Our saw and drilling shops feed bar, tube and profile by hand from improvised trestles, which are unsafe and never level with the machine.
We need an unpowered roller stand table to carry stock to and from band saws, cut-off saws and pillar drills.

1. Volume is 1,000 tables a year, at a works cost below 180 euros each.
2. Stock is up to 300 mm wide. Any piece 600 mm or longer that lies wholly on the table must rest on at least two rollers, and must touch nothing but the rollers.
3. The table carries 600 kg spread over its length, and up to 250 kg on any one roller, centred across the table. Stock is lowered by hoist, not dropped.
4. One person must be able to keep the full 600 kg moving with no more than 200 N.
5. The rolling height must match any machine bed from 820 to 980 mm above the floor, on floors up to 10 mm out of level. Machine vibration must not shift the setting.
6. It must fit a bay 1.1 m long and 0.5 m wide, feet included. Tables must also be able to stand end to end.
7. It is fixed to a concrete floor with M8 anchors, which the installer supplies. Once it is anchored, a 250 N push across the table at rolling height may move it by 3 mm at most.
8. It works indoors among steel chips and water-based coolant. Coolant must not collect in it, and the rollers must run without greasing.
9. It should weigh no more than 30 kg, so that two people can place it without a hoist. It ships knocked down and goes together with ordinary hand tools.
10. A damaged roller must be replaceable on site with hand tools, without taking the frame apart.

**Design reasoning**

**What the stock asks of the table**

1. **Loads.** 600 kg is 5,886 N, or 1,472 N a roller and 736 N a bearing when spread over four rollers. The program's load entry, 6,870 N, is about a sixth higher, as a margin. The hard case is 250 kg on one roller: 2,453 N, or 1,226 N a bearing. With 250 kg on each of the two rollers at one end and 100 kg on the third, the nearer leg takes 79% of the load. With the table's own weight, that is about 2,400 N a foot.

2. **Four rollers.** A 600 mm piece always has two rollers under it if the pitch is 300 mm or less. Three rollers over an 800 mm span stand 400 mm apart and fail. Four stand 267 mm apart. The end rollers lie 100 mm inside a 1,000 mm bed, so two tables end to end leave a gap of only 200 mm between rollers.

**Rollers that one person can push**

3. **Ball bearings.** Plain bushes on a 17 mm journal, at a friction of 0.15, would need 0.15 x 5,886 x 8.5/30 = 250 N by themselves. Sealed 6003 bearings take most of that away and need no greasing. What remains is mainly stock rolling on steel: 5,886 x 0.5/30 = about 100 N, assuming a rolling resistance arm of 0.5 mm.

4. **A 20 mm shaft, for the bearings' sake.** These bearings tolerate a slope of up to about 10 minutes. With 736 N acting 32 mm inside each rail wall, a 17 mm shaft slopes by about 17 minutes and a 20 mm shaft by about 9. I take 20 mm C45 bar, turned down only at its ends.

5. **Shaft ends clamped, not resting in slots.** A loose shaft in an open slot would be the simplest to lift out, but it would bear on a 1.5 mm edge and could turn and wear it. Instead an M8 screw pulls a wide washer, the rail's outer wall, an 18 mm boss and the shaft's end together. At about 15 kN of clamping the joint opens at about 40 Nm; 250 kg on the roller puts 1,226 N x 18.75 mm = 23 Nm on it.

6. **Moulded bearing housings.** At 8,000 a year and this price, one mould beats turning a seat and a fit on every housing. Crush ribs take up the scatter of ordinary precision tube, so the shell's bore needs no machining. Bearings with C4 clearance leave play for the two press fits.

**A bed that lets the rollers out upwards**

7. **Pockets in closed tube.** The bed is 80 x 40 x 1.5 mm tube, mitred and welded. Rollers placed wholly between the rails would make it 451 mm wide. Pockets let the roller ends 15 mm into each rail and bring it to 410 mm. The pocket mouths are 380 mm apart, but the bosses only 371 to 371.5 mm, so the 371 mm shaft lifts out after two screws with little play. The tops stand 10 mm above the bed, clear of rails and end members.

8. **The weakened rail.** With 250 kg on each middle roller, a rail carries 1,226 N x 217 mm = 266 Nm at a pocket. The remaining section gives about 95 MPa, before local peaks, against a yield of 235 MPa. A 10 mm drain lies under each pocket.

**Legs that come off but do not rock**

9. **Two H-legs, screwed on.** Welded legs would be stiffer but could not ship knocked down. Each rail stands on two post heads, so the weight does not hang on screws. A 3 mm gusset on the rail's outer face takes the racking moment through four M8 screws, spread over 228 mm.

10. **Free posts above a low crossbar.** Each leg's gussets are welded 2 mm wider apart than the bed, so that it enters easily. The screws then spring each post in by 1 mm. A high crossbar would resist this; the low one costs some stiffness in sway.

**Matching any machine bed**

11. **Screw feet, not pinned telescopic legs.** Pins move in steps and cannot meet a machine bed exactly. An M20 rod in a fixed nut gives 800 to 1,000 mm at 2.5 mm a turn, which covers the beds and the floor error. The lead angle is about 2.5 degrees, so the thread does not run back under load, and a lock nut holds it against vibration. M16 would carry the load, but its core bends about 2.4 times as far. A plain rod would leave its nut 17 turns past the top setting and let a corner of the table drop, so a 5 mm spring pin across each rod meets the nut at 1,000 mm. It goes in through a 12 mm hole in the post's outer side.

12. **Weight and price in the tube.** Rails, end members and crossbars share one stock section. Walls of 2 mm instead of 1.5 mm in these and the posts would add nearly 5 kg.

**Making, at 1,000 tables a year**

- Rails: mitre saw, milled pockets, drilled holes. End members: mitre saw.
- Crossbars and post heads: sawn square.
- Posts: sawn tube, with milled window and notches and a drilled hole for the pin.
- Gussets, post plates and foot discs: laser-cut and deburred.
- Bosses and shafts: turned from bar.
- Shells: sawn precision tube, zinc plated.
- Housings: moulded in PA6-GF30.
- Bed, legs and feet: MIG welded in jigs, then powder coated with threads and seats masked.
- Bought: bearings, circlips, screws, washers, rivet nuts, M20 nuts, spring pins and threaded rod, which is drilled across for the pins.

**Assembly**

1. Weld the bosses into the rails, then the bed, with gauge bars holding opposite bosses 371 to 371.5 mm apart. Coat it and set sixteen rivet nuts.
2. Weld nuts to post plates, then plates, posts, heads, crossbars and gussets into legs. Coat them.
3. Set the bed on the legs and tighten sixteen screws.
4. Weld rods into discs from below and coat the discs. Run on the lock nuts and screw the feet into the posts until each rod's cross hole shows in the hole in its post. Drive in the pins.
5. Press bearings into housings, lay the shaft in the shell, press a housing in over each end and fit the circlips.
6. Level the bed's top 10 mm below the machine bed, lock, anchor.
7. Lower the rollers into their pockets and fit washers and screws.

**Check against the brief**

1. Cost below 180 euros: not costed; quotes are needed before release. The shared tube, stock bar and single mould serve it.
2. Stock: met. Rollers are 360 mm long; two always lie under any piece over 533 mm; tops are 10 mm proud.
3. Load: missed at the bearings, whose slope is too great with 250 kg on one roller (see below). The rail's beam sum holds, but I estimate local peaks beside a boss at about 180 MPa with that load. Dishing by the clamping comes on top; the total must be worked out against 235 MPa, then tested. If it is too high, the wall needs backing there.
4. Push of 200 N: to be tested; about 100 N expected.
5. Height: met, 800 to 1,000 mm, with the fixed nut full of thread at the top, where the pin stops the foot. Resistance to vibration is to be tested.
6. Bay: met, 1,000 x 435 mm over the discs. Nothing projects past the ends.
7. M8 anchors: to be tested. Each foot has two 11 mm holes, but an anchor's nut reaches under the post, where only 23 mm of height is left at the lowest setting needed. If that is too little, the holes must move outward on a larger disc. Sway: to be tested; I estimate 1.2 mm at 250 N.
8. Greasing: met by sealed bearings. Coolant: not shown among chips. The bed has drains, but chips falling into the pockets can block these 10 mm holes; if a trial shows it, they must become slots. What enters the posts would stand on plain post plates, so each plate has three 10 mm holes, 236 mm² in all. The ways in are smaller: 80 mm² beside the crossbar and 113 mm² at the hole for the pin.
9. Mass: missed, at about 32.8 kg. Thinner tube would cost strength, so before release I ask the buyer: may the four rollers, about 8 kg together, go in after the rest has been placed? Knocked-down shipping and hand tools: met; bed, legs, feet and rollers join with a 6 mm key, a 30 mm spanner, a hammer and a punch.
10. Roller change: to be tested. It takes two screws and a 6 mm key, but the shaft has at most 0.5 mm of play between its bosses, and less where clamping has dished the walls. If a new one binds, spare shafts must be shorter.

**Weak spots still open**

- 250 kg on one roller slopes its bearings by about 15 minutes, against the 10 they tolerate, which shortens their life. The shaft must be thicker between them, or the bearings self-aligning.
- Heavy narrow stock beside one rail could put nearly 2,453 N on one bearing. That is 46 Nm at the clamped joint, enough to open it. The brief centres such loads, so the table needs a warning label, which isn't in the model yet.
- The free posts put an estimated 160 MPa into the crossbar welds at a 250 N push. Springing the posts in adds to this. The total and its fatigue must be worked out; if they are too much, the posts need thicker walls.
- Drawing a wide bed home on its shafts can dish the wall at each boss by up to 0.25 mm.
- An anchored foot cannot be adjusted. I ask the buyer whether anchored tables will be reset; if so, the disc must turn on its rod.
- The anchor holes' centres lie only 6 mm outside the post's surface, so the floor is marked through them and drilled with the table moved aside.

design.py (build123d, millimetres) builds the pieces and their assembly, and ends with product, the parts list, where each made piece names the folder of its shop programs. Its other words: bodies: what moves as one, the first standing still; joins: how the copies of a body hold; joints: a tree, each at 0 in the pose drawn; after: joints that move first; holds_by: the pair that keeps a setting, or hand, or load; flexible: thin and springy; stops: copies that meet at the end of a range; order: each copy with the way it comes from, and how far; show: about six seconds of the product at work; set: formed after fitting; carries: the load of its use; yearly: how many are made in a year; spec: the ratings, loads, sizes and flows of such a product; tolerances: datums, sizes and fits that matter, by piece.

FILE: design.py
"""Roller table: four free rollers in a welded tube bed, on two H-legs with screw feet."""
from math import cos, radians, tan

from build123d import *


# Rectangular tube of bed, post heads and crossbars
TUBE_H, TUBE_W, TUBE_R = 80, 40, 3
WALL = 1.5  # also of the posts

# Bed
BED_L, BED_W, BED_TOP = 1000, 410, 940
MIN_HEIGHT, MAX_HEIGHT = 800, 1000  # of the roller tops
ROLLERS, ROLLER_SPAN, ROLLER_DROP = 4, 800, 20  # drop: the axis below the bed's top
POCKET_W, POCKET_DEPTH = 64, 25  # U-shaped room for a roller's end
BOSS_D, BOSS_BORE, BOSS_CHAMFER = 20, 8.5, 0.3  # inside the rail, between its outer wall and a shaft's end
BOSS_HOLE, SPIGOT_PLAY, SPIGOT_L = 14, 0.2, 1.2  # the boss's spigot ends inside the wall, under the wide washer
DRAIN_D = 10  # in the rail's floor under each pocket, and in the post plates

# Legs
LEG_SPAN, POST_SPAN = 700, 325
POST_D = 70
POST_HEAD_L, POST_HEAD_WALL, POST_HEAD_R = 85, 2.5, 5  # a stub of tube on each post, behind the gusset
CROSSBAR_RISE = 92  # its middle above the post's rim
CROSSBAR_L = 280  # ends inside the posts, clear of the rods
WINDOW_W, WINDOW_H, WINDOW_R = TUBE_W + 1, TUBE_H + 0.7, 3.5  # the crossbar enters the post here and lies on the sill
NOTCHES, NOTCH_W, NOTCH_H = 3, 7, 10
PLATE_T, PLATE_PLAY, PLATE_HOLE = 5, 0.25, 21  # plate in the post's mouth
PLATE_DRAIN_R = 25.5  # its drains lie midway between the tabs, clear of the nut and its weld
GUSSET_L, GUSSET_T, GUSSET_R = 270, 3, 5
GUSSET_LAP, GUSSET_DROP, GUSSET_TOE = 40, 45, 80  # above and below the rail's underside; width of the lower edge
GUSSET_SCREWS, GUSSET_PITCH = 4, 76
GUSSET_HOLE = 10  # ISO 273 coarse, for two weldments

# Feet
DISC_D, DISC_T = 110, 8
ANCHOR_D, ANCHOR_SPAN = 11, 82
ROD_D, ROD_PITCH, ROD_L = 20, 2.5, 270  # M20; fills the fixed nut at the greatest height, with some to spare for the stop pin
ROD_PLAY, ROD_RECESS = 0.2, 3  # the recess under the disc takes the weld
NUT_AF, NUT_H = 30, 18  # ISO 4032 M20
PIN_D, PIN_L, PIN_HOLE = 5.1, 30, 5  # spring pin ISO 8752 5 x 30, as set across the rod
PIN_OPENING = 12  # in the post's outer side, to drive the pin through
FOOT_TURNS = (50, -63, -54, 4)  # where each disc's holes point

# Rollers
ROLLER_D, ROLLER_L = 60, 360
SHELL_WALL = 2
RIM_D, RIM_T = 59, 1.5
HOUSING_RECESS = 1
HOUSING_WALL, HUB_WALL = 2.5, 2
RIBS, RIB_T, ROOT_R, DRAFT = 12, 1.2, 0.7, 1
GRIP_RIBS, GRIP_R, GRIP_H = RIBS, 0.7, 0.4  # on the skirt, midway between the ribs; they crush, take up the scatter of the tube's bore and spare the bearing
HOUSING_GRIP, BEARING_GRIP, FIT_DRAFT = 0.4, 0.25, 0.6  # interference at the tight end of ribs and seat, and their draft
NOSE_TAPER, LEAD_IN, SEAT_R = 0.6, 0.3, 0.25  # the ribs' noses; mouth and corner of the bearing's seat
BEARING_ID, BEARING_OD, BEARING_W, BEARING_R, INNER_RING_D = 17, 35, 10, 0.3, 22.8  # 6003-2RS C4
BEARING_DEPTH, LIP_HOLE = 1.5, 30  # depth: its face behind the shell's end
END_FLOAT, SHOULDER_GAP = 0.5, 1  # from each inner ring to its circlip and to the shaft's shoulder
SHAFT_D, SHAFT_L = 20, ROLLER_L + 11
JOURNAL_D = BEARING_ID - 0.02  # slides into the inner rings, which stand still
SHAFT_CHAMFER, SHOULDER_R, TAP_DRILL, TAP_DEPTH, DRILL_DEPTH = 0.3, 0.4, 6.8, 20, 24
CLIP_D, CLIP_OD, CLIP_T, CLIP_GAP, GROOVE_W = 16.2, 21, 1, 2, 1.1  # DIN 471 17 x 1

# Fasteners
SCREW_D, SCREW_PITCH, HEAD_D, HEAD_H, SOCKET_AF, SOCKET_DEPTH = 8, 1.25, 13, 8, 6, 4.4  # ISO 4762 M8
GUSSET_SCREW_L, ROLLER_SCREW_L = 16, 35
WASHER_ID, WASHER_OD, WASHER_T = 8.4, 24, 2  # ISO 7093 M8
RIVNUT_D, RIVNUT_L, RIVNUT_HEAD, RIVNUT_BULGE = 11, 13, 12, 16  # M8, as set
RIVNUT_BORE, RIVNUT_NECK = 9, 4  # its plain length, ahead of the thread

# Places that follow from the sizes
ROLLER_XS = [ROLLER_SPAN * (i / (ROLLERS - 1) - 0.5) for i in range(ROLLERS)]
LEG_XS = [-LEG_SPAN / 2, LEG_SPAN / 2]
GUSSET_XS = [GUSSET_PITCH * (i - (GUSSET_SCREWS - 1) / 2) for i in range(GUSSET_SCREWS)]
RIVNUT_XS = [leg + x for leg in LEG_XS for x in GUSSET_XS]
SHAFT_RISE = TUBE_H / 2 - ROLLER_DROP  # above the rail's middle
RIVNUT_RISE = (GUSSET_LAP - TUBE_H) / 2
ROLLER_Z = BED_TOP - ROLLER_DROP
BED_BOTTOM = BED_TOP - TUBE_H
HEIGHT = ROLLER_Z + ROLLER_D / 2
PLATE_Z = DISC_T + NUT_H + HEIGHT - MIN_HEIGHT  # at the least height the lock nut lies between disc and plate
POST_Z = PLATE_Z + PLATE_T - NOTCH_H
PIN_Z = PLATE_Z + PLATE_T + NUT_H + MAX_HEIGHT - HEIGHT + PIN_D / 2  # the pin meets the fixed nut at the greatest height
POST_L = BED_BOTTOM - TUBE_W - POST_Z
WINDOW_RISE = CROSSBAR_RISE + (WINDOW_H - TUBE_H) / 2
SHELL_L, SHELL_BORE = ROLLER_L - 2 * RIM_T, ROLLER_D - 2 * SHELL_WALL
BEARING_Y = SHELL_L / 2 - BEARING_DEPTH  # outer face
GROOVE_Y = BEARING_Y + END_FLOAT  # inner flank
SHOULDER_Y = BEARING_Y - BEARING_W - SHOULDER_GAP
BOSS_L = (BED_W - SHAFT_L) / 2 - WALL
NOTCH_ANGLES = [360 / NOTCHES * i - 90 for i in range(NOTCHES)]

UP = (Align.CENTER, Align.CENTER, Align.MIN)
DOWN = (Align.CENTER, Align.CENTER, Align.MAX)


def box_tube(length, wall=WALL, r=TUBE_R):
    """A length of the rectangular tube along x, on edge."""
    with BuildPart() as tube:
        with BuildSketch(Plane.YZ):
            RectangleRounded(TUBE_W, TUBE_H, r)
            RectangleRounded(TUBE_W - 2 * wall, TUBE_H - 2 * wall, r - wall, mode=Mode.SUBTRACT)
        extrude(amount=length / 2, both=True)
    return tube.part


def mitred_tube(length):
    """The tube with both ends mitred; its long face looks to -y."""
    with BuildPart() as tube:
        add(box_tube(length))
        with BuildSketch():
            Trapezoid(length, TUBE_W, 45)
        extrude(amount=TUBE_H, both=True, mode=Mode.INTERSECT)
    return tube.part


def make_side_rail():
    with BuildPart() as rail:
        add(mitred_tube(BED_L))
        with BuildSketch(Plane.XZ.offset(-TUBE_W / 2)):
            with Locations([(x, SHAFT_RISE) for x in ROLLER_XS]):
                Circle(POCKET_W / 2)
                Rectangle(POCKET_W, TUBE_H / 2, align=(Align.CENTER, Align.MIN))
        extrude(amount=POCKET_DEPTH, mode=Mode.SUBTRACT)
        with Locations(Plane.XZ.offset(TUBE_W / 2)):
            with Locations([(x, SHAFT_RISE) for x in ROLLER_XS]):
                Hole(BOSS_HOLE / 2, WALL)
            with Locations([(x, RIVNUT_RISE) for x in RIVNUT_XS]):
                CounterSinkHole(RIVNUT_D / 2, RIVNUT_HEAD / 2, WALL, 90)
        with Locations([(x, 0, WALL - TUBE_H / 2) for x in ROLLER_XS]):
            Cylinder(DRAIN_D / 2, WALL, align=DOWN, mode=Mode.SUBTRACT)
    return rail.part


def make_boss():
    """A roller's screw clamps the rail's wall, this boss and the shaft together; z = 0 bears on the shaft."""
    with BuildPart() as boss:
        Cylinder(BOSS_D / 2, BOSS_L, align=UP)
        Cylinder((BOSS_HOLE - SPIGOT_PLAY) / 2, BOSS_L + SPIGOT_L, align=UP)
        Hole(BOSS_BORE / 2)
        chamfer(boss.edges().group_by(Axis.Z)[0], BOSS_CHAMFER)
    return boss.part


def make_end_member():
    return mitred_tube(BED_W)


def make_post_head():
    """Lies flat on a post and carries the gusset; the rail stands on it."""
    return box_tube(POST_HEAD_L, POST_HEAD_WALL, POST_HEAD_R)


def make_crossbar():
    return box_tube(CROSSBAR_L)


def make_post():
    """Stands on z = 0, with the crossbar's window toward +y."""
    with BuildPart() as post:
        with BuildSketch():
            Circle(POST_D / 2)
            Circle(POST_D / 2 - WALL, mode=Mode.SUBTRACT)
        extrude(amount=POST_L)
        with BuildSketch(Plane.XZ):
            with Locations((0, WINDOW_RISE)):
                RectangleRounded(WINDOW_W, WINDOW_H, WINDOW_R)
        extrude(amount=-POST_D / 2, mode=Mode.SUBTRACT)
        with PolarLocations(POST_D / 2, NOTCHES, NOTCH_ANGLES[0]):
            Box(4 * WALL, NOTCH_W, NOTCH_H, align=UP, mode=Mode.SUBTRACT)
        with Locations((0, -POST_D / 2, PIN_Z - POST_Z)):
            Cylinder(PIN_OPENING / 2, POST_D / 2, rotation=(90, 0, 0), mode=Mode.SUBTRACT)
    return post.part


def make_post_plate():
    """Its tabs lie against the ends of the post's notches."""
    with BuildPart() as plate:
        with BuildSketch():
            Circle(POST_D / 2 - WALL - PLATE_PLAY)
            with PolarLocations(POST_D / 2 - PLATE_PLAY, NOTCHES, NOTCH_ANGLES[0]):
                Rectangle(NOTCH_W, NOTCH_W - 2 * PLATE_PLAY, align=(Align.MAX, Align.CENTER))
            Circle(PLATE_HOLE / 2, mode=Mode.SUBTRACT)
            with PolarLocations(PLATE_DRAIN_R, NOTCHES, NOTCH_ANGLES[0] + 180):
                Circle(DRAIN_D / 2, mode=Mode.SUBTRACT)
        extrude(amount=PLATE_T)
    return plate.part


def make_gusset():
    """Drawn flat; y = 0 is the rail's underside."""
    with BuildPart() as gusset:
        with BuildSketch() as outline:
            half = [(GUSSET_TOE / 2, -GUSSET_DROP), (GUSSET_L / 2, 0), (GUSSET_L / 2, GUSSET_LAP)]
            Polygon(*half, *[(-x, y) for x, y in reversed(half)], align=None)
            fillet(outline.vertices(), GUSSET_R)
            with Locations([(x, GUSSET_LAP / 2) for x in GUSSET_XS]):
                Circle(GUSSET_HOLE / 2, mode=Mode.SUBTRACT)
        extrude(amount=GUSSET_T)
    return gusset.part


def make_foot_disc():
    with BuildPart() as disc:
        with BuildSketch():
            Circle(DISC_D / 2)
            Circle(ROD_D / 2 + ROD_PLAY, mode=Mode.SUBTRACT)
            with PolarLocations(ANCHOR_SPAN / 2, 2):
                Circle(ANCHOR_D / 2, mode=Mode.SUBTRACT)
        extrude(amount=DISC_T)
    return disc.part


def make_roller_shell():
    with BuildPart() as shell:
        Cylinder(ROLLER_D / 2, SHELL_L)
        Hole(SHELL_BORE / 2)
    return shell.part


def make_bearing_housing():
    """A cup with grip ribs, whose rim bears on the shell's end at z = 0; it is cored from behind, between ribs."""
    slope, fit_slope = tan(radians(DRAFT)), tan(radians(FIT_DRAFT))
    crest, seat = (SHELL_BORE + HOUSING_GRIP) / 2, (BEARING_OD - BEARING_GRIP) / 2
    skirt, mouth = crest - GRIP_H, seat + BEARING_W * fit_slope
    inside, hub = skirt - HOUSING_WALL, seat + HUB_WALL
    floor = -BEARING_DEPTH - BEARING_W
    back = floor - HOUSING_WALL
    with BuildPart() as cores:
        with BuildSketch(Plane.XY.offset(back)) as windows:
            Circle(inside)
            Circle(hub, mode=Mode.SUBTRACT)
            with PolarLocations(hub, RIBS):
                Rectangle(hub, RIB_T, mode=Mode.SUBTRACT)
            fillet(windows.vertices(), 1.5 * ROOT_R)
        extrude(amount=-back - HOUSING_RECESS - HOUSING_WALL, taper=DRAFT)
        fillet(cores.edges().group_by(Axis.Z)[-1], ROOT_R)
    with BuildPart() as grip_rib:
        with BuildSketch(Plane.XZ):
            Polygon((0, 0), (0, back), (GRIP_R - NOSE_TAPER, back), (GRIP_R + floor * fit_slope, floor), (GRIP_R, 0), align=None)
        revolve(axis=Axis.Z)
    with BuildPart() as housing:
        with BuildSketch(Plane.XZ) as section:
            Polygon((RIM_D / 2, 0), (RIM_D / 2 - RIM_T * slope, RIM_T), (inside, RIM_T), (inside - NOSE_TAPER, -HOUSING_RECESS),
                    (mouth + LEAD_IN, -HOUSING_RECESS), (mouth, -BEARING_DEPTH), (seat, floor), (LIP_HOLE / 2, floor),
                    (LIP_HOLE / 2, back), (skirt + back * slope, back), (skirt, 0), align=None)
            fillet(section.vertices().sort_by_distance((inside, -HOUSING_RECESS))[0], ROOT_R)
            fillet(section.vertices().sort_by_distance((seat, floor))[0], SEAT_R)
        revolve(axis=Axis.Z)
        with PolarLocations(crest - GRIP_R, GRIP_RIBS, 180 / GRIP_RIBS):
            add(grip_rib.part)
        add(cores.part, mode=Mode.SUBTRACT)
    return housing.part


def make_shaft():
    """Captive in its roller; its tapped ends are clamped against the rails' bosses."""
    point = TAP_DRILL / 2 / tan(radians(59))
    with BuildPart() as shaft:
        Cylinder(SHAFT_D / 2, SHOULDER_Y, align=UP)
        Cylinder(JOURNAL_D / 2, SHAFT_L / 2, align=UP)
        chamfer(shaft.edges().sort_by(Axis.Z)[-1], SHAFT_CHAMFER)
        fillet(shaft.edges().filter_by_position(Axis.Z, SHOULDER_Y, SHOULDER_Y).sort_by(SortBy.RADIUS)[0], SHOULDER_R)
        with BuildSketch(Plane.XZ.shift_origin((0, 0, SHAFT_L / 2))):
            Polygon((0, 0), (0, -DRILL_DEPTH - point), (TAP_DRILL / 2, -DRILL_DEPTH), (TAP_DRILL / 2, -TAP_DEPTH),
                    (SCREW_D / 2, -TAP_DEPTH), (SCREW_D / 2, 0), align=None)
            with Locations((CLIP_D / 2, GROOVE_Y - SHAFT_L / 2)):
                Rectangle(BEARING_ID, GROOVE_W, align=Align.MIN)
        revolve(axis=Axis.Z, mode=Mode.SUBTRACT)
        mirror(about=Plane.XY)
    return shaft.part


def ring(bore, outside, height):
    with BuildPart() as part:
        Cylinder(outside / 2, height, align=UP)
        Hole(bore / 2)
    return part.part


def make_inner_ring():
    return ring(BEARING_ID, INNER_RING_D, BEARING_W)


def make_outer_ring():
    with BuildPart() as outer:
        add(ring(INNER_RING_D + 0.2, BEARING_OD, BEARING_W))
        fillet(outer.edges().filter_by(GeomType.CIRCLE).group_by(SortBy.RADIUS)[-1], BEARING_R)
    return outer.part


def make_washer():
    return ring(WASHER_ID, WASHER_OD, WASHER_T)


def make_clip():
    with BuildPart() as clip:
        add(ring(CLIP_D, CLIP_OD, CLIP_T))
        Box(CLIP_OD, CLIP_GAP, CLIP_T, align=(Align.MIN, Align.CENTER, Align.MIN), mode=Mode.SUBTRACT)
    return clip.part


def make_screw(length):
    with BuildPart() as screw:
        Cylinder(HEAD_D / 2, HEAD_H, align=UP)
        fillet(screw.edges().sort_by(Axis.Z)[-1], HEAD_H / 10)
        Cylinder(SCREW_D / 2, length, align=DOWN)
        with BuildSketch(Plane.XY.offset(HEAD_H)):
            RegularPolygon(SOCKET_AF / 2, 6, major_radius=False)
        extrude(amount=-SOCKET_DEPTH, mode=Mode.SUBTRACT)
    return screw.part


def make_rivet_nut():
    """Its small countersunk head lies flush at z = 0, and its bulge behind the wall."""
    with BuildPart() as nut:
        Cylinder(RIVNUT_D / 2, RIVNUT_L, align=DOWN)
        Cone(RIVNUT_D / 2, RIVNUT_HEAD / 2, (RIVNUT_HEAD - RIVNUT_D) / 2, align=DOWN)
        with Locations((0, 0, -WALL)):
            Cylinder(RIVNUT_BULGE / 2, RIVNUT_NECK - WALL, align=DOWN)
        CounterBoreHole(SCREW_D / 2, RIVNUT_BORE / 2, RIVNUT_NECK)
    return nut.part


def make_nut():
    corner = NUT_AF / 2 / cos(radians(30))
    with BuildPart() as nut:
        Cylinder(corner, NUT_H, align=UP)
        chamfer(nut.edges().filter_by(GeomType.CIRCLE), corner - NUT_AF / 2 - 0.1)
        with BuildSketch():
            RegularPolygon(corner, 6)
        extrude(amount=NUT_H, mode=Mode.INTERSECT)
        Hole(ROD_D / 2)
    return nut.part


def make_foot_rod():
    with BuildPart() as rod:
        Cylinder(ROD_D / 2, ROD_L, align=DOWN)
        with Locations((0, 0, PIN_Z - ROD_RECESS - ROD_L)):
            Cylinder(PIN_HOLE / 2, 2 * ROD_D, rotation=(90, 0, 0), mode=Mode.SUBTRACT)
    return rod.part


def make_stop_pin():
    with BuildPart() as pin:
        Cylinder(PIN_D / 2, PIN_L)
    return pin.part


SIDES = (0, 180)  # turn about z: near side, far side
CORNERS = [(x, y) for x in LEG_XS for y in (-POST_SPAN / 2, POST_SPAN / 2)]
# On a side of the table, z points outward and y upward
GUSSET_FRAMES = [Location((x, 0, BED_BOTTOM), (0, 0, side)) * Rot(X=90) * Pos(Z=BED_W / 2) for x in LEG_XS for side in SIDES]
GUSSET_HOLES = [frame * Pos(x, GUSSET_LAP / 2) for frame in GUSSET_FRAMES for x in GUSSET_XS]
ROLLER_ENDS = [Location((x, 0, ROLLER_Z), (0, 0, side)) * Rot(X=90) for x in ROLLER_XS for side in SIDES]
POST_FRAMES = [Location((x, y, 0), (0, 0, SIDES[y > 0])) for x, y in CORNERS]

if __name__ == "__main__":
    side_rail, end_member, boss, crossbar = make_side_rail(), make_end_member(), make_boss(), make_crossbar()
    post, post_head, post_plate, gusset = make_post(), make_post_head(), make_post_plate(), make_gusset()
    shell, housing, shaft, foot_disc = make_roller_shell(), make_bearing_housing(), make_shaft(), make_foot_disc()
    inner_ring, outer_ring, clip, washer = make_inner_ring(), make_outer_ring(), make_clip(), make_washer()
    gusset_screw, roller_screw = make_screw(GUSSET_SCREW_L), make_screw(ROLLER_SCREW_L)
    rivet_nut, nut, foot_rod, stop_pin = make_rivet_nut(), make_nut(), make_foot_rod(), make_stop_pin()
    bed = Pos(Z=BED_TOP - TUBE_H / 2)
    assembly = Compound(children=[
        *[bed * Rot(Z=side) * Pos(Y=(TUBE_W - BED_W) / 2) * side_rail for side in SIDES],  # Side rail
        *[bed * Rot(Z=side - 90) * Pos(Y=(TUBE_W - BED_L) / 2) * end_member for side in SIDES],  # End member
        *[end * Pos(Z=SHAFT_L / 2) * boss for end in ROLLER_ENDS],  # Boss
        *[hole * rivet_nut for hole in GUSSET_HOLES],  # Rivet nut
        *[frame * Pos(0, -TUBE_W / 2, -POST_HEAD_L / 2) * Rot(Y=90) * post_head for frame in GUSSET_FRAMES],  # Post head
        *[Pos(x, 0, POST_Z + CROSSBAR_RISE) * Rot(Z=90) * crossbar for x in LEG_XS],  # Crossbar
        *[frame * Pos(Z=POST_Z) * post for frame in POST_FRAMES],  # Post
        *[frame * Pos(Z=PLATE_Z) * post_plate for frame in POST_FRAMES],  # Post plate
        *[frame * Pos(Z=PLATE_Z + PLATE_T) * nut for frame in POST_FRAMES],  # Fixed nut
        *[frame * gusset for frame in GUSSET_FRAMES],  # Gusset
        *[hole * Pos(Z=GUSSET_T) * gusset_screw for hole in GUSSET_HOLES],  # Gusset screw, thread lock
        *[Pos(x, y) * Rot(Z=turn) * foot_disc for (x, y), turn in zip(CORNERS, FOOT_TURNS)],  # Foot disc
        *[Pos(x, y, ROD_RECESS + ROD_L) * foot_rod for x, y in CORNERS],  # Foot rod
        *[Pos(x, y, PIN_Z) * Rot(X=90) * stop_pin for x, y in CORNERS],  # Stop pin
        *[frame * Pos(Z=PLATE_Z - NUT_H) * nut for frame in POST_FRAMES],  # Lock nut
        *[end * shell for end in ROLLER_ENDS[::2]],  # Roller shell
        *[end * shaft for end in ROLLER_ENDS[::2]],  # Shaft
        *[end * Pos(Z=SHELL_L / 2) * housing for end in ROLLER_ENDS],  # Bearing housing
        *[end * Pos(Z=BEARING_Y - BEARING_W) * outer_ring for end in ROLLER_ENDS],  # Outer ring
        *[end * Pos(Z=BEARING_Y - BEARING_W) * inner_ring for end in ROLLER_ENDS],  # Inner ring
        *[end * Pos(Z=GROOVE_Y) * Rot(Z=-90) * clip for end in ROLLER_ENDS],  # Clip
        *[end * Pos(Z=BED_W / 2) * washer for end in ROLLER_ENDS],  # Washer
        *[end * Pos(Z=BED_W / 2 + WASHER_T) * roller_screw for end in ROLLER_ENDS],  # Roller screw
    ])


def copies(piece, numbers):
    return [f"{piece}-{n}" for n in numbers]


def pair(n):
    """The numbers of the near and the far copy on leg or roller n."""
    return [2 * n - 1, 2 * n]


def put(names, way=None, travel=None):
    return {"put": names, "from": way, "travel": travel} if way else {"put": names}


def both_sides(piece, near, far, travel):
    return [put(copies(piece, near), NEAR, travel), put(copies(piece, far), FAR, travel)]


def rail_group(n, ends, inward):
    return {"group": f"rail {n}", "steps": [put([f"Side rail-{n}"]), put(copies("Boss", ends), inward, 50)]}


def post_group(n):
    return {"group": f"post {n}", "steps": [
        {"group": f"nut plate {n}", "steps": [put([f"Post plate-{n}"]), put([f"Fixed nut-{n}"], ABOVE, 30)]},
        put([f"Post-{n}"]), put([f"@nut plate {n}"], BELOW, 40), put([f"Post head-{n}"], ABOVE, 30)]}


def leg_group(n):
    near, far = pair(n)
    return {"group": f"leg {n}", "steps": [
        post_group(near), post_group(far), put([f"Crossbar-{n}"]),
        put([f"@post {near}"], NEAR, 30), put([f"@post {far}"], FAR, 30),
        *both_sides("Gusset", [near], [far], 30)]}


def foot_group(n):
    return {"group": f"foot {n}", "steps": [
        put([f"Foot disc-{n}"]), put([f"Foot rod-{n}"], ABOVE, 20), put([f"Lock nut-{n}"], ABOVE, 130)]}

def roller_group(n):
    steps = [put([f"Roller shell-{n}"]), put([f"Shaft-{n}"], NEAR, SHAFT_L)]
    for end, way in zip(pair(n), (NEAR, FAR)):
        steps += [{"group": f"roller end {end}", "steps": [
            put([f"Bearing housing-{end}"]), put([f"Outer ring-{end}", f"Inner ring-{end}"], way, 20)]},
            put([f"@roller end {end}"], way, 30), put([f"Clip-{end}"], way, 15)]
    return {"group": f"roller {n}", "steps": steps}


NEAR, FAR, ABOVE, BELOW = [0, -1, 0], [0, 1, 0], [0, 0, 1], [0, 0, -1]
FOUR = range(1, 5)
NEAR_ENDS, FAR_ENDS = range(1, 9, 2), range(2, 9, 2)
NEAR_HOLES = [k + 1 for k in range(len(GUSSET_HOLES)) if k // GUSSET_SCREWS % 2 == 0]
FAR_HOLES = [k + GUSSET_SCREWS for k in NEAR_HOLES]
PER_MM = 360 / ROD_PITCH  # degrees of a foot or nut
NUT_RUN = (HEIGHT - MIN_HEIGHT) * PER_MM
FOOT_OUT = (MAX_HEIGHT - HEIGHT) * PER_MM
STEEL, PURPLE, ZINC = "mild steel S235", "#73306e paint", "zinc steel"

product = {
    "name": "Roller table",
    "yearly": 1000,

    "pieces": {
        "Side rail": {"folder": "side_rail", "material": STEEL, "finish": PURPLE},
        "End member": {"folder": "end_member", "material": STEEL, "finish": PURPLE},
        "Boss": {"folder": "boss", "material": STEEL, "finish": PURPLE},
        "Post head": {"folder": "post_head", "material": STEEL, "finish": PURPLE},
        "Crossbar": {"folder": "crossbar", "material": STEEL, "finish": PURPLE},
        "Post": {"folder": "post", "material": STEEL, "finish": PURPLE},
        "Post plate": {"folder": "post_plate", "material": STEEL, "finish": PURPLE},
        "Gusset": {"folder": "gusset", "material": STEEL, "finish": PURPLE},
        "Foot disc": {"folder": "foot_disc", "material": STEEL, "finish": PURPLE},
        "Roller shell": {"folder": "roller_shell", "material": STEEL, "finish": ZINC},
        "Shaft": {"folder": "shaft", "material": "steel C45", "finish": "blackened steel"},
        "Bearing housing": {"folder": "bearing_housing", "material": "PA6-GF30", "finish": "black plastic"},
        "Outer ring": {"bought": "BEARING 6003-2RS C4", "material": "steel"},  # the two press fits take up part of its wide clearance
        "Inner ring": {"bought": "BEARING 6003-2RS C4", "material": "steel"},
        "Clip": {"bought": "circlip DIN 471 17 x 1", "material": "spring steel", "finish": "blackened steel", "flexible": True},
        "Washer": {"bought": "wide washer ISO 7093 M8", "material": "steel", "finish": ZINC},
        "Roller screw": {"bought": f"ISO4762 M8x{ROLLER_SCREW_L}", "finish": ZINC},  # plain, so that a slack one doesn't spin the shaft
        "Gusset screw, thread lock": {"bought": f"ISO4762 M8x{GUSSET_SCREW_L}", "finish": ZINC},  # with a pre-applied locking patch
        "Rivet nut": {"bought": "rivet nut M8, knurled, small countersunk head", "material": "steel", "finish": ZINC, "set": True,
                      "threads": [{"male": False, "d": SCREW_D, "pitch": SCREW_PITCH, "from": [0, 0, -RIVNUT_NECK], "to": [0, 0, -RIVNUT_L]}]},
        "Fixed nut": {"bought": "ISO4032 M20", "finish": "plain steel"},  # unplated, of weldable steel; masked for coating
        "Lock nut": {"bought": "ISO4032 M20", "finish": ZINC},
        "Foot rod": {"bought": f"ROD M20x{ROD_L}", "finish": ZINC},  # drilled across for its pin; its welded end is ground bare first
        "Stop pin": {"bought": "spring pin ISO 8752 5 x 30", "material": "spring steel", "finish": "blackened steel"},
    },
    # The frame stands still and the feet move; in use the feet stay on the floor and the frame rises
    "bodies": {
        "frame": ["Side rail-1"],
        **{f"roller {n}": [f"Roller shell-{n}", *copies("Bearing housing", pair(n)), *copies("Outer ring", pair(n))] for n in FOUR},
        **{f"foot {n}": [f"Foot rod-{n}", f"Foot disc-{n}", f"Stop pin-{n}"] for n in FOUR},
        **{f"lock nut {n}": [f"Lock nut-{n}"] for n in FOUR},
    },
    # All welds are MIG: crossbars above and below, bosses at both sides, gussets at the post head's sides and below, rods from under the disc
    "joins": [
        *[[f"Side rail-{a}", f"End member-{b}", "weld"] for a in (1, 2) for b in (1, 2)],
        *[[f"Rivet nut-{k}", f"Side rail-{side}", "crimp"] for side, holes in ((1, NEAR_HOLES), (2, FAR_HOLES)) for k in holes],
        *[[f"Boss-{k}", f"Side rail-{side}", "weld"] for side, ends in ((1, NEAR_ENDS), (2, FAR_ENDS)) for k in ends],
        *[[f"Post-{n}", f"Crossbar-{(n + 1) // 2}", "weld"] for n in FOUR],
        *[[f"{a}-{n}", f"{b}-{n}", "weld"] for n in FOUR for a, b in (
            ("Fixed nut", "Post plate"), ("Post plate", "Post"), ("Post", "Post head"), ("Gusset", "Post head"), ("Foot rod", "Foot disc"))],
        *[[f"Stop pin-{n}", f"Foot rod-{n}", "press"] for n in FOUR],
        # Rim, lip and circlip shut both press fits in along the axis
        *[[f"Bearing housing-{k}", f"Roller shell-{n}", "press"] for n in FOUR for k in pair(n)],
        *[[f"Outer ring-{k}", f"Bearing housing-{k}", "press"] for n in FOUR for k in pair(n)],
    ],
    "joints": [
        *[{"name": f"roll {n}", "type": "hinge", "on": "frame", "moves": f"roller {n}", "at": [x, 0, ROLLER_Z], "axis": FAR}
          for n, x in zip(FOUR, ROLLER_XS)],
        # The range ends at the rated height, where the rod still fills its nut and the stop pin meets it
        # The lock nut need only be run down as far as the table is to be lowered
        *[{"name": f"level {n}", "type": "screw", "on": "frame", "moves": f"foot {n}", "at": [x, y, PLATE_Z], "axis": BELOW,
           "pitch": ROD_PITCH, "range": [-NUT_RUN, FOOT_OUT], "after": {f"lock {n}": -NUT_RUN},
           "holds_by": [f"Lock nut-{n}", f"Post plate-{n}"]} for n, (x, y) in zip(FOUR, CORNERS)],
        *[{"name": f"lock {n}", "type": "screw", "on": f"foot {n}", "moves": f"lock nut {n}", "at": [x, y, PLATE_Z], "axis": ABOVE,
           "pitch": ROD_PITCH, "range": [-NUT_RUN, 0]} for n, (x, y) in zip(FOUR, CORNERS)],
    ],
    "stops": [
        *[{"joint": f"lock {n}", "at": 0, "between": [f"Lock nut-{n}", f"Post plate-{n}"]} for n in FOUR],
        *[{"joint": f"lock {n}", "at": -NUT_RUN, "between": [f"Lock nut-{n}", f"Foot disc-{n}"]} for n in FOUR],
        *[{"joint": f"level {n}", "at": -NUT_RUN, "between": [f"Lock nut-{n}", f"Post plate-{n}"]} for n in FOUR],
        *[{"joint": f"level {n}", "at": FOOT_OUT, "between": [f"Stop pin-{n}", f"Fixed nut-{n}"]} for n in FOUR],
    ],
    # Bed, legs and feet are coated once welded, before rivet nuts, lock nuts and screws go on
    "order": [
        rail_group(1, NEAR_ENDS, FAR), rail_group(2, FAR_ENDS, NEAR),
        # The bed's jig holds the bosses up to 0.5 further apart than a shaft is long; drawn with the thin walls screwed home
        put(["@rail 1"]), put(["End member-1"], [-1, 0, 0], 60), put(["End member-2"], [1, 0, 0], 60),
        put(["@rail 2"], FAR, 60), *both_sides("Rivet nut", NEAR_HOLES, FAR_HOLES, 20),
        # The legs' jig holds the gussets 2 wider than the bed, and the free posts spring; drawn screwed home
        leg_group(1), leg_group(2), put(["@leg 1"], BELOW, 60), put(["@leg 2"], BELOW, 60),
        *both_sides("Gusset screw, thread lock", NEAR_HOLES, FAR_HOLES, 30),
        *[step for n in FOUR for step in (foot_group(n), put([f"@foot {n}"], BELOW, 120))],
        *both_sides("Stop pin", (1, 3), (2, 4), 60),
        *[step for n in FOUR for step in (roller_group(n), put([f"@roller {n}"], ABOVE, 70))],
        *both_sides("Washer", NEAR_ENDS, FAR_ENDS, 10), *both_sides("Roller screw", NEAR_ENDS, FAR_ENDS, 40),
    ],
    "show": [
        {"move": {f"roll {n}": 720 for n in FOUR}, "seconds": 2.5, "steady": True},
        {"move": {f"lock {n}": -NUT_RUN * 0.7 for n in FOUR}, "seconds": 1},
        {"move": {f"level {n}": -NUT_RUN * 0.7 for n in FOUR}, "seconds": 1.5},
        {"move": {f"level {n}": 0 for n in FOUR}, "seconds": 1},
        {"move": {f"lock {n}": 0 for n in FOUR}, "seconds": 0.5},
    ],
    # The mould's core is tuned until every seat grips its bearing; the roller tube is ordered by its bore
    "tolerances": {
        "Bearing housing": {"features": [{"at": [0, 0, -BEARING_DEPTH - BEARING_W / 2], "size": [-0.12, 0.12]}]},
        "Roller shell": {"features": [{"at": [SHELL_BORE / 2, 0, BEARING_Y], "size": [-0.25, 0.15]}]},
        "Shaft": {"features": [{"at": [JOURNAL_D / 2, 0, s * (BEARING_Y - BEARING_W / 2)], "size": "js7"} for s in (-1, 1)]},
    },
    "carries": [{"on": copies("Roller shell", FOUR), "newtons": 6870}],
    "spec": {"size": [BED_L, None, None], "grams": 27000},
}
